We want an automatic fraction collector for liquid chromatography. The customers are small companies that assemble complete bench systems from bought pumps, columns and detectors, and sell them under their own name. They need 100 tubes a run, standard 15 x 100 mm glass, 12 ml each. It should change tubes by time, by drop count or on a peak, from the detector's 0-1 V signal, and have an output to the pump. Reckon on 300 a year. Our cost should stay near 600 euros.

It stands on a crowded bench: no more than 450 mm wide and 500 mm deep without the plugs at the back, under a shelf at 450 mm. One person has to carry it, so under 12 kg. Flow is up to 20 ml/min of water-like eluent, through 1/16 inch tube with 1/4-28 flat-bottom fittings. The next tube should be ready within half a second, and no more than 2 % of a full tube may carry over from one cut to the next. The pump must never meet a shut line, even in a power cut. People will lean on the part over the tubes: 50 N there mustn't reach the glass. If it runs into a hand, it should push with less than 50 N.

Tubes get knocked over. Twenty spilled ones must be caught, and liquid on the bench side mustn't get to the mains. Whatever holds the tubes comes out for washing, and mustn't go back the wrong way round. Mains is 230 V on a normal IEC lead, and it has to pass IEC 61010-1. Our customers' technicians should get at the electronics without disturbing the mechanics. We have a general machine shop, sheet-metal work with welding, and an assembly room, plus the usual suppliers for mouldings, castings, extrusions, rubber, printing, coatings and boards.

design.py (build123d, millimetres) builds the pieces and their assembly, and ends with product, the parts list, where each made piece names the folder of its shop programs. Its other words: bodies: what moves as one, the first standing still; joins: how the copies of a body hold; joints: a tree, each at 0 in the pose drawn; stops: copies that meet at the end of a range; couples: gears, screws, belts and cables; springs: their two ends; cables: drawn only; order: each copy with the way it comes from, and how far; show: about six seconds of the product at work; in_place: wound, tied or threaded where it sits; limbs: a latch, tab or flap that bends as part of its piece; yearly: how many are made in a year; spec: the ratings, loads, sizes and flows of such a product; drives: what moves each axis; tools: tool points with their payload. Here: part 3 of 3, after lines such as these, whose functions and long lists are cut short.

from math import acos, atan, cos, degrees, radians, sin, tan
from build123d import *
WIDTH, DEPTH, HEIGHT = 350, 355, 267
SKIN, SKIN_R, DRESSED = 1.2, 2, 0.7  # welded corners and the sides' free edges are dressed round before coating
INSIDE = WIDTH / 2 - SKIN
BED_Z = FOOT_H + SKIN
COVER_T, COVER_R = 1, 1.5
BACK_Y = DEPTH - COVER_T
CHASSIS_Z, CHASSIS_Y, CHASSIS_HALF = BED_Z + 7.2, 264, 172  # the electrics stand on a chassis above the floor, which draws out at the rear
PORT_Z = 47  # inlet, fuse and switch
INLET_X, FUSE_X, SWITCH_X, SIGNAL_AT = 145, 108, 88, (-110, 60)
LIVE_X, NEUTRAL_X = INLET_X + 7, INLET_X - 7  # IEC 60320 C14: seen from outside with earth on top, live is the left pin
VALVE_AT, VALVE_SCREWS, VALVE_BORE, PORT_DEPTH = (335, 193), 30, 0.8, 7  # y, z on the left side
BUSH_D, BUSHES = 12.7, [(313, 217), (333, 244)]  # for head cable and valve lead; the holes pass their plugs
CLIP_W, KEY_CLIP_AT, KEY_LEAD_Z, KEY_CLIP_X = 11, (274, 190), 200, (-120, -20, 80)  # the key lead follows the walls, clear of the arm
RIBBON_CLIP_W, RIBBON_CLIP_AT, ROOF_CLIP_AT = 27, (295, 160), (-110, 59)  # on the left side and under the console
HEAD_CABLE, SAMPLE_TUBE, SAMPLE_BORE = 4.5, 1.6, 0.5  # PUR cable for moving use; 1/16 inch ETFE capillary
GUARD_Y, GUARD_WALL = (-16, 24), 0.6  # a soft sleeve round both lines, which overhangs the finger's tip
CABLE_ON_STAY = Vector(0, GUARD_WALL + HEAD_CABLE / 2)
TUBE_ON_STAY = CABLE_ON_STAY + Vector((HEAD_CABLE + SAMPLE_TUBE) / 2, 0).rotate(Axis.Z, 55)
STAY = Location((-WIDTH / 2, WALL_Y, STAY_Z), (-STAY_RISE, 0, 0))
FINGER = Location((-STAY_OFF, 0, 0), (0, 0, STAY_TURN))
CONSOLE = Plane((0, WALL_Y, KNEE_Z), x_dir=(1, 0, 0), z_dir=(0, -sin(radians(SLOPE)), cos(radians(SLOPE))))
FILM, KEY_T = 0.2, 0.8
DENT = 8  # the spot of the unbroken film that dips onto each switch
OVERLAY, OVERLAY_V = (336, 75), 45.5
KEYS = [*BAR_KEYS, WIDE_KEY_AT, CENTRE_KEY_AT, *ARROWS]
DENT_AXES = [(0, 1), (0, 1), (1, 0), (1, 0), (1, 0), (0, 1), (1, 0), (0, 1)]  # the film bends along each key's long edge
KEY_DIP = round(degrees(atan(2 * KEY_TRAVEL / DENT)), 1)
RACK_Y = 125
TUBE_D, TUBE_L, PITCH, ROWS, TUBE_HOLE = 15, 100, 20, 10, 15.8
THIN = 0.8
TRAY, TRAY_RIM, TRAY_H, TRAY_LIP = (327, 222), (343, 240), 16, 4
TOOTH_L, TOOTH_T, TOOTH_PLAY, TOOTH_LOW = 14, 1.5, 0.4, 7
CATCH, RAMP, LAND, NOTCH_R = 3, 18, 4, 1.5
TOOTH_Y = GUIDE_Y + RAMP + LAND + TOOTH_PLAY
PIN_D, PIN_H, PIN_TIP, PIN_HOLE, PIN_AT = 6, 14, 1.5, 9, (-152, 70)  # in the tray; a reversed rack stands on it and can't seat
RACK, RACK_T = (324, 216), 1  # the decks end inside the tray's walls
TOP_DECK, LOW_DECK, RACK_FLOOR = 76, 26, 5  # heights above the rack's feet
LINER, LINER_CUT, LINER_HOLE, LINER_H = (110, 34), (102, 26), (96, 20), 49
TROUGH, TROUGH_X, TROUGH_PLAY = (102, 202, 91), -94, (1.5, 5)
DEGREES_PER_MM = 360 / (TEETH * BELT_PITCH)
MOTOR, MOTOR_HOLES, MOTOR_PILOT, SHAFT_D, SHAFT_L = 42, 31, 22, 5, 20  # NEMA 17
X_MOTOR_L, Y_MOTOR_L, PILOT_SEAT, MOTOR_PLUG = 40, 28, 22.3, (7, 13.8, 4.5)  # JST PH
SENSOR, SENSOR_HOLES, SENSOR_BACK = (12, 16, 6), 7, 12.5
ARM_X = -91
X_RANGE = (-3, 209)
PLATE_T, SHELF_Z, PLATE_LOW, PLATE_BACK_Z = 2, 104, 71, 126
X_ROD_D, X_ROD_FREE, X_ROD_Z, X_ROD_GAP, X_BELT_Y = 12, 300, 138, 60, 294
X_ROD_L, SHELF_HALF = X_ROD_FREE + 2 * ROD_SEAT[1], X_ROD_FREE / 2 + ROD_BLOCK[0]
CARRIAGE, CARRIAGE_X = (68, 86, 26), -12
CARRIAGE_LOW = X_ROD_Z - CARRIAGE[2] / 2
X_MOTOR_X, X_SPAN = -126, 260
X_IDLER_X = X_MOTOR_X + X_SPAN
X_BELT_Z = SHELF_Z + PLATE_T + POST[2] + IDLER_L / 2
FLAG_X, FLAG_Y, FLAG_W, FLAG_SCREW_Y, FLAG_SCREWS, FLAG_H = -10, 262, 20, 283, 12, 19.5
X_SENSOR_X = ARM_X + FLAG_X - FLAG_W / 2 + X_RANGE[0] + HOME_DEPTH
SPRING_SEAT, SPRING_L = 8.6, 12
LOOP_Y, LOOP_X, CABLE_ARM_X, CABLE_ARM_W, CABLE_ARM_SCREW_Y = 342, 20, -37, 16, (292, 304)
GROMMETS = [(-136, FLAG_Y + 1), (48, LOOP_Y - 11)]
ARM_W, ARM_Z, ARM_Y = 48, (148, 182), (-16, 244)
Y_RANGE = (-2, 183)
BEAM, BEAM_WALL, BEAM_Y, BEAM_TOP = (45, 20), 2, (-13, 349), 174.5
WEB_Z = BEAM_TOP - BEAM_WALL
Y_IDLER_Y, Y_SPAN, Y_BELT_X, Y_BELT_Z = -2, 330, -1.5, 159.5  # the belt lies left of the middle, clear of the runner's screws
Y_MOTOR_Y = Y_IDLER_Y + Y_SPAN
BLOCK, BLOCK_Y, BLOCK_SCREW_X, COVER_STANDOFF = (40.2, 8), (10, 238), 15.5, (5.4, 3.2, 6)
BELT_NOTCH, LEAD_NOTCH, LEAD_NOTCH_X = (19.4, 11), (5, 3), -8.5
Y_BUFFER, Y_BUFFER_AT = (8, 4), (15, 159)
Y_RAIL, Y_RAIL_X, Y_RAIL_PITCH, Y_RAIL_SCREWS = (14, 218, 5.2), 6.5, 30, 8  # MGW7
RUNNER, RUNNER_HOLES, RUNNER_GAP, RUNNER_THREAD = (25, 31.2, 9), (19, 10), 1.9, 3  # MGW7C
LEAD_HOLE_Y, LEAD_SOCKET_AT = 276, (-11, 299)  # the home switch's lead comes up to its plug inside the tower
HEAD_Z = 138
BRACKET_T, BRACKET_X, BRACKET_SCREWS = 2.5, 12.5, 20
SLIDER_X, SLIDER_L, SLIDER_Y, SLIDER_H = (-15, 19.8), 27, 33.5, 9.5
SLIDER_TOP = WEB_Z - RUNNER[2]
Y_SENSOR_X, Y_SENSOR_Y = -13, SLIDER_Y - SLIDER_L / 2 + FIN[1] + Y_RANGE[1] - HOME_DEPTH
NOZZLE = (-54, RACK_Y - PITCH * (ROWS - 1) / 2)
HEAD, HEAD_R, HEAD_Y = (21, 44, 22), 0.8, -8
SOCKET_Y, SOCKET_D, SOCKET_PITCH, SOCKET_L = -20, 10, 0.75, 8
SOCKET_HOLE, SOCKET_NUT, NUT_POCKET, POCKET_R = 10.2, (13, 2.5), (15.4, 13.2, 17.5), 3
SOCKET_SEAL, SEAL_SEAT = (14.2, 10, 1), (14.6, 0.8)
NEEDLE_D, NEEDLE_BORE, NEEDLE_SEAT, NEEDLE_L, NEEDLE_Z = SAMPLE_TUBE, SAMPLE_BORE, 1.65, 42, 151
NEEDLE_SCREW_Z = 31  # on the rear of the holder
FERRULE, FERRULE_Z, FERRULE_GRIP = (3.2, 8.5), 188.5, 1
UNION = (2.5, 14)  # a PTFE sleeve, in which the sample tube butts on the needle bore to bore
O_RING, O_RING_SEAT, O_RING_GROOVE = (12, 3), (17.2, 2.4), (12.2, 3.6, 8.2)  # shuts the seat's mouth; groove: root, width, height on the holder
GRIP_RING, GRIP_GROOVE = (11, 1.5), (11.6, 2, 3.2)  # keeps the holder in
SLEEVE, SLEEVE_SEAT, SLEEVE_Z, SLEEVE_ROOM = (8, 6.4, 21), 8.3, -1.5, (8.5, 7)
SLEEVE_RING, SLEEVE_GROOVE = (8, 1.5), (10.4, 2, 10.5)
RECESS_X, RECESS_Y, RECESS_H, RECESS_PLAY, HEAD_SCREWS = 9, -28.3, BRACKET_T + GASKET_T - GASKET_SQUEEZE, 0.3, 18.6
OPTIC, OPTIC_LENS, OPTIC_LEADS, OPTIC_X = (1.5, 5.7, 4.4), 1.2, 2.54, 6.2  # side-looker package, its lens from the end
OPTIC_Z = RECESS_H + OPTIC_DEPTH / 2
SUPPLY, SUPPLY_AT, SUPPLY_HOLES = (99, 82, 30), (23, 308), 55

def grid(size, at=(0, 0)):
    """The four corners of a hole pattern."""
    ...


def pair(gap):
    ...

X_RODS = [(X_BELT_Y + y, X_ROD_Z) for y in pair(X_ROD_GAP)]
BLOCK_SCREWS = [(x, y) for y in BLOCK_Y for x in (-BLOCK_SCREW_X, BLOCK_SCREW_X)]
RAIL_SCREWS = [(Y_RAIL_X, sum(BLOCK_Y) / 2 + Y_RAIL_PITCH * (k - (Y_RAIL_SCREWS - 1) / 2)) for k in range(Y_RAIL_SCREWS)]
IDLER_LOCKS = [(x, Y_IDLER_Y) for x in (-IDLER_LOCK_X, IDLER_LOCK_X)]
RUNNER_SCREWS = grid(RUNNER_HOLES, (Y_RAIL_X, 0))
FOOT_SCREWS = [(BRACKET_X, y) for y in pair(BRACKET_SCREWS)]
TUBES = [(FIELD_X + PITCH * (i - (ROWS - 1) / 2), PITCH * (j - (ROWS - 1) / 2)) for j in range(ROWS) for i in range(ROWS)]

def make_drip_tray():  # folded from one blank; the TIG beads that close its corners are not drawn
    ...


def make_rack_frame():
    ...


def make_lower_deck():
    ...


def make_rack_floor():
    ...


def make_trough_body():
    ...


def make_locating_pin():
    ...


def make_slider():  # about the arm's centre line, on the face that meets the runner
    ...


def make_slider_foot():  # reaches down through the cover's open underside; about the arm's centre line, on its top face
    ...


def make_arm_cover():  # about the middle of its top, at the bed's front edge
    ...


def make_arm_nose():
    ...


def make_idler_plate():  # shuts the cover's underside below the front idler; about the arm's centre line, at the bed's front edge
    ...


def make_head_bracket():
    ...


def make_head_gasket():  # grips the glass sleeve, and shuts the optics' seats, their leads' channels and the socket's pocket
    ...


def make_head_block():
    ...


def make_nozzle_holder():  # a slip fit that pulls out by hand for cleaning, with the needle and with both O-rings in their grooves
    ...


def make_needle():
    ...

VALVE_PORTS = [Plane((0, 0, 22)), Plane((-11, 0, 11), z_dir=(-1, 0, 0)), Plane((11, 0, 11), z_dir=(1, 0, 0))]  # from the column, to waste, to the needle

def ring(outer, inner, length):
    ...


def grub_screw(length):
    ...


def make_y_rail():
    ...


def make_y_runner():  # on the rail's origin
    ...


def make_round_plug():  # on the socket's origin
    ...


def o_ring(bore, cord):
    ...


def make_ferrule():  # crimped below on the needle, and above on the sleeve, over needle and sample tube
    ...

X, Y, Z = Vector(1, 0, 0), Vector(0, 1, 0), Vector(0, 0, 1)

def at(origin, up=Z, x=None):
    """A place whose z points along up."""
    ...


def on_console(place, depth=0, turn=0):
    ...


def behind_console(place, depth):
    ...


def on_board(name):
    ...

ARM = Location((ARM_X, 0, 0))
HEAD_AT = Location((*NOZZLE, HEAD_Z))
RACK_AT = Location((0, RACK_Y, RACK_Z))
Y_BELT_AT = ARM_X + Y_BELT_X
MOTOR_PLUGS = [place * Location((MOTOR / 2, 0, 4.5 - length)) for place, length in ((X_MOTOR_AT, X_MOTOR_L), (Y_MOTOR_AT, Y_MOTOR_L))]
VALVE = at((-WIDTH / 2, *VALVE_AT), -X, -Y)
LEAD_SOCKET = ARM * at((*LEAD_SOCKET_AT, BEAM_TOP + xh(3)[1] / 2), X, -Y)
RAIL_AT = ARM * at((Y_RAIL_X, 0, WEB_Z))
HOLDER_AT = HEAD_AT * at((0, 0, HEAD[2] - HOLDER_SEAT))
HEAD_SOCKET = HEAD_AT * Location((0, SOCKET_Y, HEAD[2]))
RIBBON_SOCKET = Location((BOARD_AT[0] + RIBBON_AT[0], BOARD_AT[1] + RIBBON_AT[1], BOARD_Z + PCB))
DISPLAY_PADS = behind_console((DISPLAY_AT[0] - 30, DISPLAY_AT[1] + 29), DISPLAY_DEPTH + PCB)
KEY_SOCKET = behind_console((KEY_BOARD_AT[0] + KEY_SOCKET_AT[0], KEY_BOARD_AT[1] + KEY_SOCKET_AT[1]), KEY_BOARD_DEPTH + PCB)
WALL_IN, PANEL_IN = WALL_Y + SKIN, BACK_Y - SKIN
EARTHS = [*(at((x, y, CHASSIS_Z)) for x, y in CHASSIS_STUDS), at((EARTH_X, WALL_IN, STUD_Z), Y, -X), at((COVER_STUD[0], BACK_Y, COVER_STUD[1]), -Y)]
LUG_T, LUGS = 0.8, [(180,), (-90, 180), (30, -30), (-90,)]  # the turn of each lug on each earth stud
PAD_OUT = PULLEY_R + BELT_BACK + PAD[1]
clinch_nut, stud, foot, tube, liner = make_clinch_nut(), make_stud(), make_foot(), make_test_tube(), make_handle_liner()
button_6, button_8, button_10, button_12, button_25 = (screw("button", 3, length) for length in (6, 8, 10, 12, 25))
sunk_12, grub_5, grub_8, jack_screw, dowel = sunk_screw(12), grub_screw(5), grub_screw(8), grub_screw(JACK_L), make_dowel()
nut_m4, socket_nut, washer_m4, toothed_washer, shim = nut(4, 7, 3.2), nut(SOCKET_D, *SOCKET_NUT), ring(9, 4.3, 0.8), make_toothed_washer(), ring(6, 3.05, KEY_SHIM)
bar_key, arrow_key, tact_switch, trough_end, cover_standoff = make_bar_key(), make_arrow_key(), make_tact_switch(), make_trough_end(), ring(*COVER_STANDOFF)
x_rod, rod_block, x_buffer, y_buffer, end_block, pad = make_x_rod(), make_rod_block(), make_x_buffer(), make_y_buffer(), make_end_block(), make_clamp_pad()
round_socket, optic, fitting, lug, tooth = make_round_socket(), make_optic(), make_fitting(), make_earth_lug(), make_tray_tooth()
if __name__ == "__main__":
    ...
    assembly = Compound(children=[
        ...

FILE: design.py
        *[ARM * at((x, y, BEAM_TOP)) * button_8 for x, y in BLOCK_SCREWS + IDLER_LOCKS],  # Block screw
        RAIL_AT * at(Y * sum(BLOCK_Y) / 2) * make_y_rail(),  # Y rail-1
        *[ARM * at((x, y, BEAM_TOP)) * button_6 for x, y in RAIL_SCREWS],  # Rail screw
        *[ARM * at((Y_BUFFER_AT[0], y + side * BLOCK[1] / 2, Y_BUFFER_AT[1]), Y * -side) * y_buffer for y, side in zip(BLOCK_Y, (1, -1))],  # Y buffer
        ARM * at((0, 0, ARM_Z[1])) * make_arm_cover(),  # Arm cover-1
        ARM * at((0, ARM_Y[0] + COVER_T, ARM_Z[1])) * make_arm_nose(),  # Arm nose-1
        ARM * at((0, 0, ARM_Z[0])) * make_idler_plate(),  # Idler plate-1
        *[ARM * at((-BLOCK_SCREW_X, y, ARM_Z[0])) * cover_standoff for y in BLOCK_Y],  # Cover standoff
        *[ARM * at((-BLOCK_SCREW_X, y, ARM_Z[0]), -Z) * button_12 for y in BLOCK_Y],  # Arm screw

        RAIL_AT * at(Y * SLIDER_Y) * make_y_runner(),  # Y runner-1
        ARM * at((0, SLIDER_Y, SLIDER_TOP)) * make_slider(),  # Slider-1
        *[ARM * at((x, SLIDER_Y + y, SLIDER_TOP - SLIDER_H), -Z) * sunk_12 for x, y in RUNNER_SCREWS],  # Runner screw
        ARM * at((Y_BELT_X + PAD_OUT, SLIDER_Y, Y_BELT_Z), -X) * pad,  # Clamp pad-2
        ARM * at((Y_BELT_X + PAD_OUT + 8, SLIDER_Y, Y_BELT_Z), X) * grub_8,  # Belt screw-3
        ARM * at((0, SLIDER_Y, SLIDER_TOP - SLIDER_H)) * make_slider_foot(),  # Slider foot-1
        HEAD_AT * make_head_bracket(),  # Head bracket-1
        *[ARM * at((x, SLIDER_Y + y, HEAD_Z), -Z) * button_25 for x, y in FOOT_SCREWS],  # Bracket screw
        *[HEAD_AT * at((0, y, 0), -Z) * button_10 for y in pair(HEAD_SCREWS)],  # Head screw
        HEAD_AT * at(Z * BRACKET_T) * make_head_gasket(),  # Head gasket-1
        HEAD_AT * make_head_block(),  # Head block-1
        HOLDER_AT * make_nozzle_holder(),  # Nozzle holder-1
        at((*NOZZLE, NEEDLE_Z)) * make_needle(),  # Needle-1
        at((*NOZZLE, FERRULE_Z)) * make_ferrule(),  # Ferrule-1
        at((*NOZZLE, FERRULE_Z + FERRULE_GRIP)) * ring(UNION[0], NEEDLE_D, UNION[1]),  # Tube sleeve-1
        HOLDER_AT * at((0, NEEDLE_D / 2 + 6, NEEDLE_SCREW_Z), Y) * grub_screw(6),  # Needle screw-1
        HOLDER_AT * at(Z * O_RING_GROOVE[2]) * o_ring(*O_RING),  # O-ring-1
        HOLDER_AT * at(Z * GRIP_GROOVE[2]) * o_ring(*GRIP_RING),  # Holder O-ring-1
        HEAD_AT * at(Z * SLEEVE_GROOVE[2]) * o_ring(*SLEEVE_RING),  # Sleeve O-ring-1
        HEAD_AT * at(Z * SLEEVE_Z) * ring(*SLEEVE),  # Drop window-1
        HEAD_AT * at((-OPTIC_X, 0, OPTIC_Z)) * optic,  # Drop emitter-1
        HEAD_AT * at((OPTIC_X, 0, OPTIC_Z), -Z, -X) * optic,  # Drop receiver-1
        HEAD_SOCKET * round_socket,  # Round socket-1
        HEAD_SOCKET * at(Z * -SEAL_SEAT[1]) * ring(*SOCKET_SEAL),  # Socket seal-1
        HEAD_AT * at((0, SOCKET_Y, NUT_POCKET[2]), -Z) * socket_nut,  # Socket nut-2
        HEAD_SOCKET * make_round_plug(),  # Round plug-1

        at((0, RACK_Y, BED_Z)) * make_drip_tray(),  # Drip tray-1
        *[at((x - TOOTH_T / 2, TOOTH_Y, BED_Z + TOOTH_LOW), X) * tooth for x in pair(TRAY_RIM[0] - 2 * THIN - TOOTH_T)],  # Tray tooth
        RACK_AT * at((*PIN_AT, 0)) * make_locating_pin(),  # Locating pin-1
        RACK_AT * make_rack_frame(),  # Rack frame-1
        RACK_AT * at((0, 0, LOW_DECK)) * make_lower_deck(),  # Lower deck-1
        RACK_AT * make_rack_floor(),  # Rack floor-1
        *[RACK_AT * at((side * RACK[0] / 2, 0, LINER_H), X * side) * liner for side in (-1, 1)],  # Handle liner
        RACK_AT * at((TROUGH_X, 0, RACK_FLOOR)) * make_trough_body(),  # Trough body-1
        *[RACK_AT * at((TROUGH_X, y, RACK_FLOOR)) * trough_end for y in (THIN - TROUGH[1] / 2, TROUGH[1] / 2)],  # Trough end
        *[RACK_AT * at((x, y, RACK_FLOOR)) * tube for x, y in TUBES],  # Test tube
    ])


# ======== Product

def some(name, *numbers):
    return [f"{name}-{k}" for k in numbers]


def every(name, count):
    return some(name, *range(1, count + 1))


def joined(copies, other, how):
    return [[copy, other, how] for copy in copies]


def made(name, material, finish, **more):
    return {name: {"folder": name.lower().replace(" ", "_"), "material": material, "finish": finish, **more}}

def bought(name, what, finish=None, material=None, grams=None, **more):
    given = {"bought": what, "finish": finish, "material": material, "grams": grams, **more}
    return {name: {key: value for key, value in given.items() if value is not None}}


def thread(d, pitch, start, end, male=False):
    return {"male": male, "d": d, "pitch": pitch, "from": list(start), "to": list(end)}


def put(copies, way, travel=30):
    return {"put": [copies] if isinstance(copies, str) else copies, "from": list(way), "travel": travel}


def put_along(copies, *moves):
    return {"put": [copies] if isinstance(copies, str) else copies, "path": [list(move) for move in moves]}


def lead(d, finish, body, *corners):
    """A cable laid from corner to corner on one body, each bend rounded."""
    points = [Vector(c) for c in corners]
    ways = [(b - a).normalized() for a, b in zip(points, points[1:])]
    through = [(points[0], ways[0])]
    for corner, before, after in zip(points[1:], ways, ways[1:]):
        reach = 3.4 * d * tan(radians(before.get_angle(after) / 2))
        through += [(corner - before * reach, before), (corner + after * reach, after)]
    return {"d": d, "finish": finish, "through": [[body, list(p), list(w)] for p, w in [*through, (points[-1], ways[-1])]]}


def loom(d, colours, body, *corners):
    """Cores side by side: each corner is a point, and the step there from one core to the next, or a list of each core's offset."""
    beside = lambda step, k: step[k] if isinstance(step, list) else step * (k - (len(colours) - 1) / 2)
    return [lead(d, f"{colour} plastic", body, *(Vector(point) + beside(step, k) for point, step in corners)) for k, colour in enumerate(colours)]


def curve(d, finish, *through):
    return {"d": d, "finish": finish, "through": [[body, list(p), list(Vector(w).normalized())] for body, p, w in through]}


def spliced(*cables):
    return {**cables[0], "through": [point for cable in cables for point in cable["through"]]}


def out_of(place, high):
    return (place * Location((0, 0, high))).position


def up_from(name, z, shift=0):
    """The top of a plug on the main board, and the point above it at z."""
    top = out_of(on_board(name) * Location((shift, 0, 0)), 10)
    return top, Vector(top.X, top.Y, z)


def terminal(k, top=False):
    """Terminals of the supply, from the front: +12 V, 0 V, earth, neutral, live."""
    x, y = SUPPLY_AT[0] + SUPPLY[0] / 2, SUPPLY_AT[1] + 9.5 * (k - 2)
    return Vector(x - 7, y, CHASSIS_Z + 20) if top else Vector(x - 1, y, CHASSIS_Z + 13)


def on_lug(stud, k, reach=13):
    """Where a wire lies on the tail of lug k of an earth stud."""
    return (EARTHS[stud] * Rotation(0, 0, LUGS[stud][k]) * Location((0, -reach, LUG_T * (k + 1) + 1))).position


def from_valve(k, high):
    return out_of(VALVE * VALVE_PORTS[k].location, high)


def on_stay(d, finish, line):
    """A line's straight run through the guard on the stay."""
    rear, front = (out_of(STAY * FINGER * Location((line.X, y, 0)), line.Y) for y in GUARD_Y[::-1])
    return lead(d, finish, "frame", rear, front)


def head_point(x, y, z):
    return Vector(*NOZZLE, HEAD_Z) + Vector(x, y, z)


WHITE, STEEL, STAINLESS, ALU, ACETAL = "#e4e2dc paint", "steel DC01", "stainless steel 304", "aluminium 6061-T6", "acetal (POM)"
SHEET_ALU, RUBBER, EPDM, GREEN, NYLON = "aluminium 5052-H32", "rubber NBR", "rubber EPDM", "#2f8a2c plastic", "#f0ead8 plastic"
EARTH, MILKY, BLACK_ALU = "#9ab820 plastic", "#f0eeea plastic", "black anodised aluminium"
INWARD = -CONSOLE.z_dir
CLIP_X, CLIP_Z = ARM_X + CABLE_ARM_X, CARRIAGE_LOW + CARRIAGE[2] + COVER_T + 2
LEAD_X, LEAD_Z, WALL_X = ARM_X + LEAD_NOTCH_X, WEB_Z - LEAD_NOTCH[1] / 2, 2 - INSIDE
CORE, CORE_PITCH, XH_PITCH, RIBBON = 1.2, 1.27, 2.5, ["light grey"]
FLAT, LOOP_Z, SLANT = Y * CORE_PITCH, SHELF_Z + 2, Vector(0.9, 0.9, 0.9)
ALONG_X, UP_SLOPE = X * CORE_PITCH, CONSOLE.y_dir * CORE_PITCH
PH_PITCH, SWITCH_CORES = 2, ["red", "black", "white"]  # a home switch has 5 V, 0 V and its output on ways 1 to 3
MOTOR_WAYS = [Y * PH_PITCH * (way - 3.5) for way in (1, 3, 4, 6)]  # JST PH, 6 ways: one winding on 1 and 3, the other on 4 and 6
# The flat cable to the arm: its fixed run, its rolling loop, and its ends at the home switch's socket and the motor's plug.
FIXED_RUN = loom(CORE, RIBBON * 7, "frame", *zip(up_from("arm", 82), (X * XH_PITCH, ALONG_X)), ((0, 280, 82), FLAT), ((*GROMMETS[1], 82), FLAT), ((*GROMMETS[1], SHELF_Z + 7), FLAT),
                 ((LOOP_X + 14, LOOP_Y, LOOP_Z + 1.5), FLAT), ((LOOP_X + 9, LOOP_Y, LOOP_Z), FLAT), ((LOOP_X + 6, LOOP_Y, LOOP_Z), FLAT))
ROLLING_LOOP = [curve(CORE, "", ("frame", (CLIP_X - 6, y, LOOP_Z), -X), ("arm", (CLIP_X - 30, y, (LOOP_Z + CLIP_Z) / 2), Z), ("arm", (CLIP_X - 6, y, CLIP_Z), X))
                for y in (LOOP_Y + CORE_PITCH * k for k in range(-3, 4))]
SWITCH_END = loom(CORE, RIBBON * 3, "arm", *(((x, LOOP_Y - 2 * CORE_PITCH, z), FLAT) for x, z in ((CLIP_X + 6, CLIP_Z), (CLIP_X + 11, CLIP_Z), (CLIP_X + 11, 164))),
                  (out_of(LEAD_SOCKET, -18), FLAT), (out_of(LEAD_SOCKET, 0), Y * XH_PITCH))
MOTOR_END = loom(CORE, RIBBON * 4, "arm", *(((x, LOOP_Y + 1.5 * CORE_PITCH, z), FLAT) for x, z in ((CLIP_X + 6, CLIP_Z), (CLIP_X + 11, CLIP_Z), (CLIP_X + 11, 172))),
                 ((CLIP_X, Y_MOTOR_Y, 186), Y * 2), *((out_of(MOTOR_PLUGS[1] * Location(X * reach), 0), MOTOR_WAYS) for reach in (16 + Y_BELT_X, MOTOR_PLUG[0])))
MOTOR_THREADS = [thread(3, 0.5, (x, y, 0), (x, y, -5)) for x, y in grid((MOTOR_HOLES, MOTOR_HOLES))]
X_MOTOR = "stepper motor NEMA 17, 42 x 40, 1.8 deg, 1.2 A, 0.4 N m"
Y_MOTOR = "stepper motor NEMA 17, 42 x 28, 1.8 deg, 0.8 A, 0.2 N m"
IDLER = "GT2 idler pulley, 20 teeth, bore 3, with shielded ball bearings"
Y_GUIDE = "miniature linear guide MGW7C, stainless, rail 218 long, tapped M3"
TACT = "tact switch 6 x 6 x 8, 12 V 50 mA"
MAIN_HEADERS = [*every("Header 2", 2), "Header 3-1", *every("Header 4", 3), "Header 6-1", "Header 7-1", "Header 20-1"]
MAIN_PLUGS = [name.replace("Header", "Plug") for name in MAIN_HEADERS]
KEY_PADS = [*every("Bar key", 2), "Wide key-1", "Centre key-1", *every("Arrow key", 4)]

product = {
    "name": "Automatic fraction collector",
    "yearly": 300,
    "pieces": {
        **made("Bed", STEEL, WHITE), **made("Tower front", STEEL, WHITE), **made("Left side", STEEL, WHITE), **made("Right side", STEEL, WHITE),
        **made("Rear cover", STEEL, WHITE), **made("Arm cover", SHEET_ALU, WHITE), **made("Arm nose", SHEET_ALU, WHITE), **made("Idler plate", SHEET_ALU, WHITE), **made("Display pane", "acrylic", "clear"),
        **made("Chassis", SHEET_ALU, "aluminium"), **made("Line stay", STEEL, WHITE),
        **made("Overlay", "PET", "#d5d1d0 plastic", flexible=True), **made("Bar key", EPDM, GREEN), **made("Wide key", EPDM, GREEN),
        **made("Arrow key", EPDM, GREEN), **made("Centre key", EPDM, "#eba21a plastic"),
        **made("Drip tray", STAINLESS, "stainless steel"), **made("Rack frame", STAINLESS, "stainless steel"), **made("Lower deck", STAINLESS, "stainless steel"),
        **made("Rack floor", STAINLESS, "stainless steel"), **made("Trough body", STAINLESS, "stainless steel"), **made("Trough end", STAINLESS, "stainless steel"),
        **made("Locating pin", STAINLESS, "stainless steel"), **made("Tray tooth", STAINLESS, "stainless steel"),
        **made("Left guide", ACETAL, "black plastic"), **made("Right guide", ACETAL, "black plastic"),
        **made("Drive plate", STEEL, "blackened steel"), **made("Idler slide", STEEL, "zinc steel"), **made("Tension spring", STAINLESS, "stainless steel"),
        **made("X rod", "hardened shaft steel", "steel"),  # the shafting is bought hard-chromed
        **made("Rod block", ALU, BLACK_ALU), **made("Side block", ALU, BLACK_ALU), **made("Carriage", ALU, BLACK_ALU), **made("Belt clamp", ALU, BLACK_ALU), **made("Clamp pad", STEEL, "zinc steel"),
        **made("Home flag", STEEL, "blackened steel"), **made("Cable arm", STEEL, "zinc steel"), **made("X buffer", RUBBER, "black rubber"),
        **made("Beam", "aluminium 6063-T6", BLACK_ALU), **made("End block", ALU, BLACK_ALU), **made("Idler block", ALU, BLACK_ALU),
        **made("Slider", ALU, BLACK_ALU), **made("Slider foot", ALU, BLACK_ALU), **made("Head bracket", STAINLESS, "blackened steel"), **made("Head gasket", EPDM, "black rubber"),
        **made("Head block", ACETAL, "#ececea plastic"), **made("Nozzle holder", ACETAL, "#ececea plastic"), **made("Needle", "stainless steel 316", "stainless steel"),
        **made("Main board", "FR4", "green plastic"), **made("Key board", "FR4", "green plastic"),

        **bought("Test tube", "test tube 15 x 100, 12 ml", "clear", "glass", 8),
        **bought("Handle liner", "oval snap-in hand-hole grommet 102 x 26", "#c9c9cd plastic", "TPE", 7),
        **bought("Foot", "rubber foot 22 x 20 with M4 insert", "black rubber", "rubber", 10, threads=[thread(4, 0.7, (0, 0, 0), (0, 0, -11))]),
        **bought("X stator", X_MOTOR, "black paint", "steel", 220, threads=MOTOR_THREADS), **bought("X rotor", X_MOTOR, "steel", "steel", 60),
        **bought("Y stator", Y_MOTOR, "black paint", "steel", 135, threads=MOTOR_THREADS), **bought("Y rotor", Y_MOTOR, "steel", "steel", 35),
        **bought("Pulley", "GT2 timing pulley, 20 teeth, bore 5, for 6 mm belt", "aluminium", "aluminium", 6,
                 threads=[thread(3, 0.5, (8, 0, 4), (2.5, 0, 4)), thread(3, 0.5, (0, -8, 4), (0, -2.5, 4))]),
        **bought("Idler wheel", IDLER, "aluminium", "aluminium", 3), **bought("Idler race", IDLER, "steel", "steel", 2),
        **bought("X belt", "timing belt GT2, 6 wide, 560 long", "black rubber", "rubber", 5),
        **bought("Y belt", "timing belt GT2, 6 wide, 700 long", "black rubber", "rubber", 6),
        **bought("X bushing", "linear ball bushing LM12UU, 12 x 21 x 30", "steel", "steel", 32),
        **bought("Y rail", Y_GUIDE, "steel", "stainless steel", 112,
                 threads=[thread(3, 0.5, (0, y - sum(BLOCK_Y) / 2, 0), (0, y - sum(BLOCK_Y) / 2, -Y_RAIL[2])) for x, y in RAIL_SCREWS]),
        **bought("Y runner", Y_GUIDE, "steel", "stainless steel", 20, threads=[thread(3, 0.5, (x, y, -RUNNER[2]), (x, y, RUNNER_THREAD - RUNNER[2])) for x, y in grid(RUNNER_HOLES)]),
        **bought("Y buffer", "FOOT 8x4", "black rubber"),
        **bought("Idler screw", "ultra-low head socket screw M3 x 16", "steel", "steel", 1, threads=[thread(3, 0.5, (0, 0, 0), (0, 0, -16), True)]),
        **bought("Cover standoff", "self-clinching through-hole standoff 3.2 x 6", "steel", "steel", 0.7),
        **bought("Circlip", "internal circlip DIN 472 - 21 x 1", "blackened steel", "spring steel", 1, flexible=True),
        **bought("Idler post", "plain spacer 8 x 3.2 x 6", "zinc steel", "steel", 2), **bought("Key shim", "shim ring DIN 988 - 3 x 6 x 0.2", "steel", "steel", 0.03),
        **bought("Home switch", "slotted optical switch 5 V, gap 5, with two M3 inserts and lead", "black plastic", "PBT", 3,
                 threads=[thread(3, 0.5, (x, SENSOR_BACK, 0), (x, SENSOR_BACK, SENSOR[2])) for x in pair(SENSOR_HOLES)]),
        **bought("Cable clip", "self-adhesive flat cable clip, 11 wide", NYLON, "PA6", 1), **bought("Ribbon clip", "self-adhesive flat cable clip, 27 wide", NYLON, "PA6", 1.5),
        **bought("Grommet", "rubber grommet for a 14 mm hole", "black rubber", "rubber", 0.5), **bought("Wide grommet", "rubber grommet for a 25 mm hole", "black rubber", "rubber", 1),
        **bought("Round socket", "round 4-pin panel socket M10 x 0.75", "nickel", "brass", 8,
                 threads=[thread(SOCKET_D, SOCKET_PITCH, (0, 0, 0), (0, 0, -SOCKET_L), True), thread(SOCKET_D, SOCKET_PITCH, (0, 0, 10), (0, 0, 14), True)]),
        **bought("Signal socket", "round 4-pin panel socket M10 x 0.75, for detector and pump", "nickel", "brass", 8, threads=[thread(SOCKET_D, SOCKET_PITCH, (0, 0, 0), (0, 0, -SOCKET_L), True)]),
        **bought("Socket nut", "panel nut M10 x 0.75, 13 across flats", "nickel", "brass", 1.5, threads=[thread(SOCKET_D, SOCKET_PITCH, (0, 0, 0), (0, 0, SOCKET_NUT[1]))]),
        **bought("Round plug", "round 4-pin cable plug with M10 x 0.75 coupling ring", "nickel", "brass", 10, threads=[thread(SOCKET_D, SOCKET_PITCH, (0, 0, 10.2), (0, 0, 14))]),
        **bought("O-ring", "ORING 12x3", "black rubber", EPDM), **bought("Holder O-ring", "ORING 11x1.5", "black rubber", EPDM), **bought("Sleeve O-ring", "ORING 8x1.5", "black rubber", EPDM),
        **bought("Socket seal", "flat sealing washer 10 x 14.2 x 1, EPDM", "black rubber", EPDM, 0.1),
        **bought("Ferrule", "crimp ferrule for a 2.5 mm sleeve on 1/16 inch capillary", "stainless steel", "stainless steel", 0.2),
        **bought("Tube sleeve", "PTFE sleeve 2.5 x 14 for 1/16 inch capillary", MILKY, "PTFE", 0.1),
        **bought("Drop window", "glass sleeve 8 x 0.8 x 21", "clear", "glass", 1),
        **bought("Drop emitter", "side-looking infrared LED 940 nm, 20 mA, 0.03 W", "clear", "epoxy", 0.2),
        **bought("Drop receiver", "side-looking phototransistor 940 nm", "black plastic", "epoxy", 0.2),
        **bought("Valve", "3-way diverter solenoid valve 12 V 2.5 W, PEEK, 2 bar, bore 0.8, 1/4-28 ports, open to waste without current", "#c8b08a plastic", "PEEK", 55,
                 threads=[thread(6.35, 0.907, port.origin, port.origin - port.z_dir * PORT_DEPTH) for port in VALVE_PORTS]),
        **bought("Tube fitting", "flangeless fitting 1/4-28 for 1/16 inch tube", NYLON, "PEEK", 1, threads=[thread(6.35, 0.907, (0, 0, 0), (0, 0, -PORT_DEPTH), True)]),
        **bought("Cable bush", "split snap-in strain relief bush for a 12.7 hole", "black plastic", "PA6", 1),
        **bought("Display", "graphic LCD module 192 x 64, 5 V 0.4 W, blue backlight, with ribbon", "#4a35c4 plastic", "glass", 95),
        **bought("Tact switch", TACT, "black plastic", "PBT", 0.2), **bought("Plunger", TACT, "black plastic", "PBT", 0.1),
        **bought("Power supply", "enclosed power supply 230 V to 12 V 4.2 A 50 W, with terminal cover", "aluminium", "aluminium", 230,
                 threads=[thread(3, 0.5, (x, 0, 0), (x, 0, 6)) for x in pair(SUPPLY_HOLES)]),
        **bought("Mains inlet", "IEC 60320 C14 inlet 250 V 10 A", "black plastic", "PA6 V0", 12),
        **bought("Fuse holder", "panel fuse holder, two flats, with 5 x 20 fuse T1A 250 V", "black plastic", "PA6 V0", 7, threads=[thread(12, 1.5, (0, 0, 0), (0, 0, -10), True)]),
        **bought("Mains switch", "snap-in rocker switch 250 V 6 A", "black plastic", "PA6 V0", 4),
        **bought("Earth lug", "crimp ring terminal M4", "tin", "copper", 0.5),
        **bought("Toothed washer", "toothed lock washer DIN 6797 A, M4", "zinc steel", "spring steel", 0.1),
        **bought("Line guard", "silicone sleeving, bore 5, wall 0.6, 40 long", MILKY, "silicone", 0.5), **bought("Line tie", "nylon cable tie 2.5 x 100", MILKY, "PA6", 0.2),
        **bought("Lead socket", "XH wire-to-wire socket, 3 ways, 3 A, on an adhesive base", NYLON, "PA6 V0", 0.5), **bought("Motor plug", "JST PH plug, 6 ways, 2 A", NYLON, "PA6 V0", 0.3),
        **{k: v for n in (2, 3, 4, 6, 7) for k, v in {**bought(f"Header {n}", f"JST XH header, {n} ways, 3 A", NYLON, "PA6 V0", 0.5),
                                                     **bought(f"Plug {n}", f"JST XH plug, {n} ways, 3 A", NYLON, "PA6 V0", 0.4)}.items()},
        **bought("Header 20", "IDC box header 2 x 10", "black plastic", "PBT", 2), **bought("Plug 20", "IDC ribbon plug 2 x 10", "grey plastic", "PBT", 2),

        # A2 where eluent or rinsing water can reach
        **{name: {"bought": what, "finish": "stainless steel", "material": STAINLESS} for name, what in {
            "Valve screw": "ISO7045 M3x6", "Stay screw": "ISO7045 M3x6", "Head screw": "ISO7380 M3x10", "Bracket screw": "ISO7380 M3x25", "Needle screw": "ISO4026 M3x6", "Side screw": "ISO7045 M3x8"}.items()},
        **{name: {"bought": what} for what, names in {
            "CLINCH M3": ["Clinch nut"], "STUD M4x10": ["Stud"], "STANDOFF M3x10": ["Display standoff"], "STANDOFF M3x8": ["Short standoff"], "STANDOFF M3x6": ["Board spacer"],
            "ISO7045 M3x6": ["Cover screw", "Console screw", "Board screw", "Floor screw", "Flange screw", "Lock screw", "Carriage screw"],
            "ISO7045 M3x8": ["Inlet screw"], "ISO7045 M4x8": ["Bed screw"], "ISO7045 M4x20": ["Guide screw"], "ISO10642 M3x12": ["Runner screw"],
            "ISO7380 M3x6": ["Motor screw", "Switch screw", "Rail screw"], "ISO7380 M3x8": ["Block screw"], "ISO7380 M3x12": ["Arm screw"],
            "ISO7380 M3x20": ["Post screw"], "ISO4762 M3x18": ["Clamp screw"], "ISO4762 M4x12": ["Beam screw", "Shelf screw"], "ISO4762 M5x12": ["Rod screw"],
            "ISO4026 M3x5": ["Pulley screw"], "ISO4026 M3x8": ["Belt screw"], "ISO4026 M3x16": ["Jack screw"],
            "ISO4032 M4": ["Plate nut", "Earth nut"], "ISO4035 M12x1.5": ["Panel nut"], "ISO7089 M4": ["Plate washer"], "ISO2338 3x10": ["Dowel"]}.items() for name in names},
    },
    "bodies": {
        "frame": ["Bed-1"],
        "arm": ["Carriage-1", *every("X bushing", 4), *every("Circlip", 4), "Belt clamp-1", *every("Clamp screw", 2), "Clamp pad-1", *some("Belt screw", 1, 2),
                "Home flag-1", "Cable arm-1", *every("Carriage screw", 4), "Cable clip-2", "Beam-1", *every("Beam screw", 4), "Flange screw-1", *every("Dowel", 2),
                "Y stator-1", "Motor plug-2", *some("Motor screw", 5, 6, 7, 8), "Idler race-2", "Idler screw-1", "Idler block-1", *every("Jack screw", 2), "Y belt-1",
                "Home switch-2", *some("Switch screw", 3, 4), "Grommet-2", "Lead socket-1", "Plug 3-2", *every("End block", 2), *every("Block screw", 6),
                "Y rail-1", *every("Rail screw", Y_RAIL_SCREWS), *every("Y buffer", 2), "Arm cover-1", "Arm nose-1", "Idler plate-1", *every("Cover standoff", 2), *every("Arm screw", 2)],
        "head": ["Y runner-1", "Slider-1", *every("Runner screw", 4), "Clamp pad-2", "Belt screw-3", "Slider foot-1", "Head bracket-1", *every("Bracket screw", 2),
                 *every("Head screw", 2), "Head gasket-1", "Head block-1", "Nozzle holder-1", "Needle-1", "Ferrule-1", "Tube sleeve-1", "Needle screw-1", "O-ring-1", "Holder O-ring-1",
                 "Sleeve O-ring-1", "Drop window-1", "Drop emitter-1", "Drop receiver-1", "Round socket-1", "Socket seal-1", "Socket nut-2", "Round plug-1"],
        "x rotor": ["X rotor-1", "Pulley-1", *some("Pulley screw", 1, 2)],
        "y rotor": ["Y rotor-1", "Pulley-2", *some("Pulley screw", 3, 4)],
        "x idler": ["Idler wheel-1"],
        "y idler": ["Idler wheel-2"],
    },
    # On both drives the screws that run in metal are set with threadlocker, which is not listed
    "joins": [
        # TIG seams, dressed flush
        *joined(["Bed-1", "Tower front-1"], "Left side-1", "weld"), *joined(["Bed-1", "Tower front-1"], "Right side-1", "weld"),
        *joined(["Arm nose-1", "Idler plate-1"], "Arm cover-1", "weld"), *joined(every("Trough end", 2), "Trough body-1", "weld"),
        # one unbroken TIG seam along the foot of the wall keeps spills out of the tower; the tray's pin and teeth are TIG welded too
        ["Tower front-1", "Bed-1", "weld"], *joined(["Locating pin-1", *every("Tray tooth", 2)], "Drip tray-1", "weld"),
        # spot welds
        *joined(["Lower deck-1", "Rack floor-1"], "Rack frame-1", "weld"),
        *joined([*every("Clinch nut", 2), *every("Stud", 4)], "Bed-1", "press"),
        *joined([*some("Clinch nut", 3, 4, 5), *some("Stud", 10, 11), *every("Board spacer", 4)], "Chassis-1", "press"),
        *joined([*some("Clinch nut", 6, 7, 8), *some("Stud", 5, 6, 7, 8, 9), *every("Display standoff", 4), *every("Short standoff", 4)], "Tower front-1", "press"),
        *joined(some("Clinch nut", 9, 10, 11, 12), "Left side-1", "press"), *joined(some("Clinch nut", 13, 14, 15, 16), "Drive plate-1", "press"),
        ["Clinch nut-17", "Idler slide-1", "press"], ["Stud-12", "Rear cover-1", "press"], *joined(every("Cover standoff", 2), "Arm cover-1", "press"),
        ["Mains switch-1", "Chassis-1", "snap"], *joined(every("Cable bush", 2), "Left side-1", "snap"),
        ["Overlay-1", "Tower front-1", "glue"], *joined([*KEY_PADS, "Display pane-1"], "Overlay-1", "glue"),
        ["Cable clip-1", "Drive plate-1", "glue"], ["Cable clip-2", "Cable arm-1", "glue"], ["Lead socket-1", "Beam-1", "glue"],
        *joined(["Cable clip-3", "Ribbon clip-1"], "Left side-1", "glue"), *joined([*some("Cable clip", 4, 5, 6), "Ribbon clip-2"], "Tower front-1", "glue"),
        *joined(["Grommet-1", "Wide grommet-1"], "Drive plate-1", "snap"), ["Grommet-2", "Beam-1", "snap"],
        *joined(MAIN_HEADERS, "Main board-1", "solder"), *joined([*every("Tact switch", 8), "Header 6-2"], "Key board-1", "solder"),
        *[[p, h, "press"] for p, h in zip(MAIN_PLUGS, MAIN_HEADERS)], ["Plug 6-2", "Header 6-2", "press"], ["Plug 3-2", "Lead socket-1", "press"],
        ["Motor plug-1", "X stator-1", "press"], ["Motor plug-2", "Y stator-1", "press"],
        *joined(every("Circlip", 4), "Carriage-1", "snap"), *joined(every("Dowel", 2), "Carriage-1", "press"), *joined(every("X buffer", 2), "X rod-1", "press"),
        *[[f"Y buffer-{k}", f"End block-{k}", "glue"] for k in (1, 2)], *joined(["Needle-1", "Tube sleeve-1"], "Ferrule-1", "crimp"),
        *[[tie, piece, "tie"] for tie in every("Line tie", 2) for piece in ("Line stay-1", "Line guard-1")],
        *[[seal, piece, "press"] for seal in ("O-ring-1", "Holder O-ring-1") for piece in ("Nozzle holder-1", "Head block-1")],
        *joined(["Drop window-1", "Head block-1"], "Sleeve O-ring-1", "press"), *joined(every("Handle liner", 2), "Rack frame-1", "snap"),
        ["Drip tray-1", "Bed-1", "rests"], ["Rack frame-1", "Drip tray-1", "rests"], *joined(["Trough body-1", *every("Test tube", ROWS * ROWS)], "Rack floor-1", "rests"),
    ],
    "joints": [
        {"name": "x", "type": "slide", "on": "frame", "moves": "arm", "at": [ARM_X + CARRIAGE_X, *X_RODS[0]], "axis": [1, 0, 0], "range": list(X_RANGE)},
        {"name": "y", "type": "slide", "on": "arm", "moves": "head", "at": [ARM_X + Y_RAIL_X, SLIDER_Y, WEB_Z - Y_RAIL[2] / 2], "axis": [0, 1, 0], "range": list(Y_RANGE)},
        {"name": "x motor", "type": "hinge", "on": "frame", "moves": "x rotor", "at": [X_MOTOR_X, X_BELT_Y, SHELF_Z], "axis": [0, 0, 1]},
        {"name": "y motor", "type": "hinge", "on": "arm", "moves": "y rotor", "at": [Y_BELT_AT, Y_MOTOR_Y, BEAM_TOP], "axis": [0, 0, 1]},
        {"name": "x idler", "type": "hinge", "on": "frame", "moves": "x idler", "at": [X_IDLER_X, X_BELT_Y, X_BELT_Z], "axis": [0, 0, 1]},
        {"name": "y idler", "type": "hinge", "on": "arm", "moves": "y idler", "at": [Y_BELT_AT, Y_IDLER_Y, Y_BELT_Z], "axis": [0, 0, 1]},
    ],
    "limbs": [{"name": f"key {k}", "of": "Overlay-1", "box": [[x + d, v - OVERLAY_V + d, z] for d, z in zip(pair(DENT), (-FILM, 2 * FILM))],
               "at": list(on_console((x - j * DENT / 2, v + i * DENT / 2), FILM / 2).position), "axis": list(CONSOLE.x_dir * i + CONSOLE.y_dir * j),
               "range": [0, KEY_DIP], "with": [f"Plunger-{k}"]} for k, ((x, v), (i, j)) in enumerate(zip(KEYS, DENT_AXES), 1)],
    "stops": [{"joint": "x", "at": X_RANGE[0], "between": ["Carriage-1", "X buffer-1"]}, {"joint": "x", "at": X_RANGE[1], "between": ["Carriage-1", "X buffer-2"]},
              {"joint": "y", "at": Y_RANGE[0], "between": ["Slider-1", "Y buffer-1"]}, {"joint": "y", "at": Y_RANGE[1], "between": ["Slider-1", "Y buffer-2"]}],
    "couples": [
        {"follows": "x motor", "drive": "x", "ratio": -DEGREES_PER_MM, "between": ["Pulley-1", "Belt clamp-1"], "belt": "X belt-1"},
        {"follows": "x idler", "drive": "x motor", "between": ["Idler wheel-1", "Pulley-1"], "belt": "X belt-1"},
        {"follows": "y motor", "drive": "y", "ratio": DEGREES_PER_MM, "between": ["Pulley-2", "Slider-1"], "belt": "Y belt-1"},
        {"follows": "y idler", "drive": "y motor", "between": ["Idler wheel-2", "Pulley-2"], "belt": "Y belt-1"},
    ],
    # On the pulley's 6.37 pitch radius. Rated: 0.16 and 0.08 N m at 225 rpm. Peak: 0.28 and 0.14 N m, microstepped at standstill.
    # The slot and, behind the front idler, the arm's underside are open, and the belts' runs have no guard: an axis that meets a hand loses steps at its peak force.
    "drives": [{"joint": "x", "by": ["X stator-1", "X rotor-1"], "rated": 25, "peak": 44, "speed": 150, "brake": False},
               {"joint": "y", "by": ["Y stator-1", "Y rotor-1"], "rated": 12, "peak": 22, "speed": 150, "brake": False}],
    "tools": [{"on": "Needle-1", "at": [*NOZZLE, NEEDLE_Z], "payload_kg": 0.15}],
    "springs": [{"copy": "Tension spring-1", "from": ["frame", [SHELF_HALF - SPRING_L, X_BELT_Y, X_BELT_Z]], "to": ["frame", [SHELF_HALF, X_BELT_Y, X_BELT_Z]]}],
    # 230 V, 0.3 A: the inlet's live pin, fuse T1A, rocker switch, supply. The switch cuts all drives; the centre key makes the controller disable both drivers.
    # Each step is made by the program, so a controller that hangs makes none; its watchdog resets it, and a 10 k pull-up then disables both drivers.
    # Earth: the inlet's wire has a stud of the chassis to itself; a second bonds supply and housing, the housing's stud the rear cover. Studs are masked from the powder.
    # 12 V, 4.2 A: supply to J1 of the main board, for both drivers and the valve. 5 V, 0.5 A: regulator on the main board, for logic, display and sensors.
    # X motor, 1.2 A: driver A1, J2, four-core lead.            X home switch: J4, three-core lead through the drive plate.
    # Y motor, 0.8 A: driver A2, J3, flat cable in its loop.     Y home switch: J3, the same flat cable, a socket on the beam, then its own lead.
    # Valve, 0.2 A: transistor Q1, J7.                           Drop emitter and receiver: J8, head cable, round plug.
    # Keys: J5, six cores, pin to pin. Display: J6, ribbon.      Detector input and pump output: J9, sheathed four-core lead, socket in the rear cover.
    # Every lead that leaves the chassis has a loop, so that the chassis draws out 95 with all of them plugged.
    "cables": [
        lead(2, "brown plastic", "frame", (LIVE_X, BACK_Y - 24, PORT_Z - 2), (LIVE_X, 316, PORT_Z - 2), (FUSE_X, 316, PORT_Z), (FUSE_X, BACK_Y - 28, PORT_Z)),
        lead(2, "brown plastic", "frame", (FUSE_X, BACK_Y - 18, PORT_Z + 5), (FUSE_X, BACK_Y - 18, PORT_Z + 20), (SWITCH_X, 324, PORT_Z + 20), (SWITCH_X, 324, PORT_Z + 3.5),
             (SWITCH_X, BACK_Y - 17, PORT_Z + 3.5)),
        lead(2, "brown plastic", "frame", (SWITCH_X, BACK_Y - 17, PORT_Z - 3.5), (SWITCH_X, terminal(4).Y, terminal(4).Z), terminal(4)),
        lead(2, "blue plastic", "frame", (NEUTRAL_X, BACK_Y - 24, PORT_Z - 2), (NEUTRAL_X, terminal(3).Y, terminal(3).Z), terminal(3)),
        lead(2, EARTH, "frame", (INLET_X, BACK_Y - 24, PORT_Z + 2), (INLET_X, 321, PORT_Z + 2), (160, 310, PORT_Z + 2), on_lug(0, 0, 24), on_lug(0, 0)),
        lead(2, EARTH, "frame", on_lug(1, 0), on_lug(1, 0, 26), terminal(2) + X * 16, terminal(2)),
        lead(2, EARTH, "frame", on_lug(1, 1), on_lug(1, 1, 23), on_lug(1, 1, 23) + Z * 55, (100, 280, 86), (106, 264, 42), on_lug(2, 0, 36), on_lug(2, 0)),
        # long enough to lay the rear cover aside
        lead(2, EARTH, "frame", on_lug(2, 1), on_lug(2, 1, 32), (165, 275, 62), (165, 290, 92), (70, 270, 92), (70, 322, 92), on_lug(3, 0, 45), on_lug(3, 0)),
        lead(1.8, "red plastic", "frame", *up_from("power", terminal(0, True).Z + 16, -1.25), terminal(0, True) + Z * 16, terminal(0, True)),
        lead(1.8, "black plastic", "frame", *up_from("power", terminal(1, True).Z + 16, 1.25), terminal(1, True) + Z * 16, terminal(1, True)),
        *loom(1.4, ["red", "yellow", "grey", "black"], "frame", *((point, X * XH_PITCH) for point in up_from("x_motor", 72)), ((-55, 318, 72), SLANT * 1.2),
              *((out_of(MOTOR_PLUGS[0] * Location(X * reach), 0), MOTOR_WAYS) for reach in (22, MOTOR_PLUG[0]))),
        *loom(CORE, SWITCH_CORES, "frame", *zip(up_from("x_home", 58), (X * XH_PITCH, ALONG_X)), ((-69, 338, 58), ALONG_X),
              *((point, SLANT) for point in ((-90, 338, 90), (-90, GROMMETS[0][1], 90))), ((*GROMMETS[0], 90), FLAT), ((*GROMMETS[0], SHELF_Z + 5), FLAT),
              ((X_SENSOR_X - SENSOR[1], FLAG_Y, SHELF_Z + 5), FLAT)),
        *map(spliced, FIXED_RUN, ROLLING_LOOP, SWITCH_END + MOTOR_END),
        *loom(CORE, SWITCH_CORES, "arm", (out_of(LEAD_SOCKET, 10), Y * XH_PITCH), (out_of(LEAD_SOCKET, 16), FLAT),
              *((point, ALONG_X) for point in ((ARM_X + 4, 286, 181), (ARM_X, LEAD_HOLE_Y, 182), (ARM_X, LEAD_HOLE_Y, 166.5), (ARM_X - 4, 260, 167), (LEAD_X, 247, LEAD_Z),
                                               (LEAD_X, 230, LEAD_Z), (ARM_X + Y_SENSOR_X, Y_SENSOR_Y + SENSOR[1], LEAD_Z - 1)))),
        *loom(CORE, ["red"] + RIBBON * 19, "frame", *((point, ALONG_X) for point in (out_of(RIBBON_SOCKET, 12), out_of(RIBBON_SOCKET, 19), (-137, 338, 54), (-145, 338, 76))),
              *(((x, RIBBON_CLIP_AT[0], z), FLAT) for x, z in ((WALL_X, 90), (WALL_X, 170), (-163, 186), (-160, 232))),
              *((out_of(behind_console((ROOF_CLIP_AT[0] + x, ROOF_CLIP_AT[1]), SKIN), 2), UP_SLOPE) for x in (-25, 12)),
              (out_of(DISPLAY_PADS * Location((-40, 11, 0)), 9), UP_SLOPE), (out_of(DISPLAY_PADS, 14), ALONG_X), (out_of(DISPLAY_PADS, 0), ALONG_X)),
        *loom(CORE, RIBBON * 6, "frame", *zip(up_from("keys", 56), (Y * XH_PITCH, SLANT)), *((point, SLANT) for point in ((-163, 258, 56), (-115, 258, 66), (-115, 258, 82), (-160, 262, 82))),
              ((WALL_X, KEY_CLIP_AT[0], 92), FLAT), ((WALL_X, KEY_CLIP_AT[0], KEY_LEAD_Z + 6), FLAT), ((-155, 262, KEY_LEAD_Z + 8), SLANT),
              *(((x, WALL_IN + 2, KEY_LEAD_Z), Z * CORE_PITCH) for x in (-140, KEY_CLIP_X[-1] + 14)), ((104, 275, 206), Vector(-0.9, 0, 0.9)),
              (out_of(KEY_SOCKET, 24), -X * XH_PITCH), (out_of(KEY_SOCKET, 10), -X * XH_PITCH)),
        *loom(1.4, ["red", "black"], "frame", *((point, Y * 1.6) for point in (
            *up_from("valve", 66), (-110, 322, 66), (-110, 322, 80), (-168, 318, 80), (-168, 314, 200), (-158, BUSHES[1][0], 225), (-158, *BUSHES[1]),
            (-WIDTH / 2 - 11, *BUSHES[1]), (VALVE * Location((0, 38, 11))).position))),
        lead(3, "grey plastic", "frame", *up_from("signal", 86), (SIGNAL_AT[0] + 8, 330, 86), (SIGNAL_AT[0], 330, SIGNAL_AT[1]), (SIGNAL_AT[0], DEPTH - SOCKET_L - 2, SIGNAL_AT[1])),
        spliced(curve(HEAD_CABLE, "black rubber", ("frame", up_from("head", 0)[0], Z), ("frame", (-158, 295, 62), -Y), ("frame", (-155, 279, 77), Z), ("frame", (-155, 295, 92), Y),
                      ("frame", (-161, 314, 92), (-0.5, 1, 0)), ("frame", (-168.5, 332, 110), Z), ("frame", (-168.5, 332, 155), Z), ("frame", (-150, 321, 199), (0, -0.4, 1)),
                      ("frame", (-168, *BUSHES[0]), -X), ("frame", (-WIDTH / 2 - 5, *BUSHES[0]), -X), ("frame", (-196, 297, 211), (0, -1, -0.4))),
                on_stay(HEAD_CABLE, "", CABLE_ON_STAY),
                curve(HEAD_CABLE, "", ("head", head_point(-30, 10, 148), (0.4, -1, 0.4)), ("head", head_point(8, -80, 147), (0.1, -0.3, -1)), ("head", head_point(4, -50, 97), (-0.1, 1, -0.9)),
                      ("head", head_point(0, SOCKET_Y, HEAD[2] + 34), -Z), ("head", head_point(0, SOCKET_Y, HEAD[2] + 26), -Z))),
        *[lead(0.8, f"{colour} plastic", "head", head_point(x, -8, z), head_point(x, SOCKET_Y + y, z), head_point(x / 10, SOCKET_Y + y, z), head_point(x / 10, SOCKET_Y + y, HEAD[2] - SOCKET_L - 2))
          for x in (-OPTIC_X, OPTIC_X) for colour, y, z in zip(("black", "red"), pair(1), (OPTIC_Z + z for z in pair(OPTIC_LEADS)))],
        spliced(curve(SAMPLE_TUBE, MILKY, ("frame", from_valve(2, -PORT_DEPTH), -Y), ("frame", from_valve(2, 10), -Y), ("frame", (-187, 294, 200), (-0.1, -1, 0.5))),
                on_stay(SAMPLE_TUBE, "", TUBE_ON_STAY),
                curve(SAMPLE_TUBE, "", ("head", head_point(-19, 0, 162), (0.4, -1, 0.3)), ("head", head_point(11, -63, 141), (0.4, 0, -1)), ("head", head_point(9, -27, 100), (-0.2, 1, -0.7)),
                      ("head", (*NOZZLE, FERRULE_Z + FERRULE_GRIP + UNION[1]), -Z), ("head", (*NOZZLE, NEEDLE_Z + NEEDLE_L), -Z))),
        # between tubes, and without power, the valve sends the flow down this tube to a waste bottle, so the pump never meets a shut line
        lead(SAMPLE_TUBE, MILKY, "frame", from_valve(1, -PORT_DEPTH), from_valve(1, 22), (from_valve(1, 22).X, from_valve(1, 22).Y, SAMPLE_TUBE / 2), (from_valve(1, 22).X, 400, SAMPLE_TUBE / 2)),
    ],
    # The housing, the arm cover and the rack are coated or polished once they are welded; the closed belts are laid round their wheels while the idlers are slack
    "order": [
        put("Bed-1", Z), put(every("Stud", 4), Z), put(every("Clinch nut", 2), -Y),
        {"group": "tower", "steps": [put("Tower front-1", Z), put(some("Stud", 5, 6, 7, 8, 9), -Y), put(some("Clinch nut", 6, 7, 8), -Y, 10),
                                     put([*every("Display standoff", 4), *every("Short standoff", 4)], -INWARD)]},
        put("@tower", Z, 80),
        {"group": "left side", "steps": [put("Left side-1", -X), put(some("Clinch nut", 9, 10, 11, 12), X)]},
        put("@left side", -X), put("Right side-1", X),
        put(every("Foot", 4), -Z), put(["Left guide-1", "Right guide-1"], Z), put(every("Bed screw", 4), -Z),
        {"group": "keys", "steps": [put("Key board-1", Z), *[put([f"Tact switch-{k}", f"Plunger-{k}"], -INWARD) for k in range(1, 9)], put("Header 6-2", INWARD)]},
        put_along("Display-1", INWARD * 60, Y * 120), put(every("Key shim", 4), INWARD), put_along("@keys", INWARD * 60, Y * 120), put(every("Console screw", 8), INWARD),
        {"group": "film", "steps": [put("Overlay-1", Z), put("Display pane-1", INWARD)]},
        put("@film", -INWARD), put(KEY_PADS, -INWARD),
        put(["Valve-1", "Line stay-1", *every("Cable bush", 2)], -X, 40), put([*every("Valve screw", 2), *every("Stay screw", 2)], -X),
        put("Tube fitting-1", -X), put("Tube fitting-2", Y), put_along("Tube fitting-3", -Y * 9, -X * 30),
        put_along(["Cable clip-3", "Ribbon clip-1"], X * 10, Y * 120), put(some("Cable clip", 4, 5, 6), Y, 120), put_along(["Ribbon clip-2", "Plug 6-2"], INWARD * 20, Y * 80),

        # both axes are built, tensioned and run on the bench
        {"group": "gantry", "steps": [
            put("Drive plate-1", Z), put(some("Clinch nut", 13, 14), -Y, 10), put(some("Clinch nut", 15, 16), -Z), put(["Grommet-1", "Wide grommet-1", "Cable clip-1", "Home switch-1"], Z),
            put(some("Switch screw", 1, 2), -Z), put(["X stator-1", "X rotor-1"], -Z, 50), put(every("Motor screw", 4), Z), put("Motor plug-1", X),
            put("Pulley-1", Z), put("Pulley screw-1", X, 10), put("Pulley screw-2", -Y, 10),
            {"group": "idler slide", "steps": [put("Idler slide-1", Z), put("Clinch nut-17", -Z), put("Idler post-1", Z), put(["Idler wheel-1", "Idler race-1"], Z), put("Post screw-1", Z)]},
            put("@idler slide", Z, 50), put(every("Lock screw", 2), Z),
            {"group": "carriage", "steps": [
                put("Carriage-1", Z), put(some("X bushing", 1, 2), -X, 40), put(some("X bushing", 3, 4), X, 40), put(some("Circlip", 1, 2), -X, 10), put(some("Circlip", 3, 4), X, 10),
                put(["Belt clamp-1", "Home flag-1"], -Z), put([*every("Clamp screw", 2), *some("Carriage screw", 1, 2)], -Z),
                {"put": ["X belt-1"], "in_place": "threaded"}, put("Clamp pad-1", -Z), put(some("Belt screw", 1, 2), Y),
                put(["Cable arm-1", *every("Dowel", 2)], Z), put([*some("Carriage screw", 3, 4), "Cable clip-2"], Z), put(every("X rod", 2), X, 330), put("X buffer-1", -X), put("X buffer-2", X),
                put("Rod block-1", -X), put("Rod block-2", X), put(some("Rod screw", 1, 2), -X), put(some("Rod screw", 3, 4), X)]},
            put("@carriage", Z, 60), put(every("Shelf screw", 4), -Z), put("Tension spring-1", X), put("Guide screw-1", X),
            {"group": "beam", "steps": [
                put("Beam-1", Z), put(["Grommet-2", "Lead socket-1"], Z), put(["Y rail-1", "Y runner-1"], -Z), put(every("Rail screw", Y_RAIL_SCREWS), Z),
                put("Home switch-2", -Z), put(some("Switch screw", 3, 4), Z), put("Plug 3-2", X, 10),
                *[{"group": f"end block {k}", "steps": [put(f"End block-{k}", Z), put(f"Y buffer-{k}", way)]} for k, way in ((1, Y), (2, -Y))],
                put("@end block 1", -Z), put("@end block 2", -Z), put(every("Block screw", 4), Z),
                {"group": "y motor", "steps": [put(["Y stator-1", "Y rotor-1"], Z), put("Pulley-2", -Z), put("Pulley screw-3", Y, 10), put("Pulley screw-4", -X, 10), put("Motor plug-2", -X)]},
                put("@y motor", Z), put(some("Motor screw", 5, 6, 7, 8), -Z),
                {"group": "y idler", "steps": [put("Idler block-1", Z), put(["Idler wheel-2", "Idler race-2"], -Z), put("Idler screw-1", -Z)]},
                put("@y idler", -Y), put(some("Block screw", 5, 6), Z), {"put": ["Y belt-1"], "in_place": "threaded"}, put(every("Jack screw", 2), -Y),
                put("Slider-1", -Z), put(every("Runner screw", 4), -Z), put_along("Clamp pad-2", Y * 30, -Z * 20), put("Belt screw-3", X)]},
            put("@beam", Z, 40), put(every("Beam screw", 4), Z), put("Flange screw-1", X)]},
        put("@gantry", Y, 380), put(every("Plate washer", 4), Y), put(every("Plate nut", 4), Y),
        put(every("Side block", 2), Y), put("Side screw-1", -X), put("Side screw-2", X), put(some("Side screw", 3, 4), Z),
        *[put(copy, Y, 120) for copy in ("Earth lug-4", "Earth lug-5", "Toothed washer-3", "Earth nut-3")],
        # the electrics are wired and plugged on their chassis, behind the housing
        {"group": "chassis", "steps": [
            put("Chassis-1", Z), put(some("Clinch nut", 3, 4, 5), -Y, 10), put([*some("Stud", 10, 11), *every("Board spacer", 4)], -Z),
            put(["Mains inlet-1", "Fuse holder-1", "Mains switch-1"], Y, 40), put(every("Inlet screw", 2), Y), put("Panel nut-1", -Y),
            put("Power supply-1", Z), put(every("Floor screw", 2), -Z),
            put(some("Earth lug", 1, 2), Z), put("Earth lug-3", Z), put(some("Toothed washer", 1, 2), Z), put(some("Earth nut", 1, 2), Z),
            {"group": "main board", "steps": [put("Main board-1", Z), put(MAIN_HEADERS, Z)]},
            put("@main board", Z), put(every("Board screw", 4), Z), put(MAIN_PLUGS, Z)]},
        put("@chassis", Y, 100),
        {"group": "arm cover", "steps": [put("Arm cover-1", Z), put("Arm nose-1", -Y), put("Idler plate-1", -Z), put(every("Cover standoff", 2), -Z)]},
        put("@arm cover", -Y, 270), put(every("Arm screw", 2), -Z),
        {"group": "head", "steps": [
            put("Head block-1", Z), put("Socket nut-2", -Z), put("Socket seal-1", Z), put("Round socket-1", Z), {"put": ["Sleeve O-ring-1"], "in_place": "threaded"},
            put(["Drop window-1", "Drop emitter-1", "Drop receiver-1"], -Z), put("Head gasket-1", -Z), put("Head bracket-1", -Z), put(every("Head screw", 2), -Z),
            put("Slider foot-1", Z)]},
        put_along("@head", -Z * 8, X * 60), put(every("Bracket screw", 2), -Z),
        {"group": "nozzle", "steps": [put("Nozzle holder-1", Z), put("O-ring-1", Z, 40), put("Holder O-ring-1", -Z), put("Needle-1", Z, 50), put("Needle screw-1", Y), put("Ferrule-1", Z), put("Tube sleeve-1", Z)]},
        put("@nozzle", Z), put("Round plug-1", Z), put("Line guard-1", Z), {"put": every("Line tie", 2), "in_place": "tied"},
        {"group": "rear cover", "steps": [put("Rear cover-1", Z), put(["Stud-12", "Signal socket-1"], Y), put(["Socket nut-1", "Earth lug-6"], -Y), put("Toothed washer-4", -Y), put("Earth nut-4", -Y)]},
        put("@rear cover", Y), put(every("Cover screw", 8), Y),
        {"group": "loaded tray", "steps": [
            put("Drip tray-1", Z), put("Locating pin-1", Z), put(every("Tray tooth", 2), -Z),
            {"group": "rack", "steps": [put("Rack frame-1", Z), put("Lower deck-1", -Z, 40), put("Rack floor-1", -Z), put("Handle liner-1", -X), put("Handle liner-2", X)]},
            put("@rack", Z, 40),
            {"group": "trough", "steps": [put("Trough body-1", Z), put("Trough end-1", -Y), put("Trough end-2", Y)]},
            put("@trough", Z, 100), put(every("Test tube", ROWS * ROWS), Z, 100)]},
        put_along("@loaded tray", Z * (CATCH + 0.3), -Y * 280),
    ],
    "show": [*[{"move": {"key 4": dip}, "seconds": 0.1} for dip in (KEY_DIP, 0)],
             *[{"move": {"x": TUBES[0][0] - NOZZLE[0] + PITCH * i, "y": PITCH * j}, "seconds": seconds}
               for i, j, seconds in ((0, 0, 0.4), (0, 1, 0.3), (0, 2, 0.3), (0, 9, 1), (1, 9, 0.3), (1, 8, 0.3), (1, 0, 1.1), (9, 9, 1.3))],
             {"move": {"x": 0, "y": 0}, "seconds": 1.5}],
    "spec": {"grams": 9500, "volts": 230, "watts": 25, "mates": [["Drive plate-1", "NEMA 17"], ["Beam-1", "NEMA 17"]],
             "flows": [{"of": "water", "bar": 2, "in": [*NOZZLE, NEEDLE_Z + NEEDLE_L - 1], "out": [*NOZZLE, NEEDLE_Z + 1], "bore": SAMPLE_BORE}],
             "loads": [{"on": "Arm nose-1", "newtons": 2, "way": [0, 0, -1]}, {"on": "Head block-1", "newtons": 50, "way": [0, 0, -1]},
                       {"on": "Rack floor-1", "newtons": 40, "way": [0, 0, -1]}]},
}
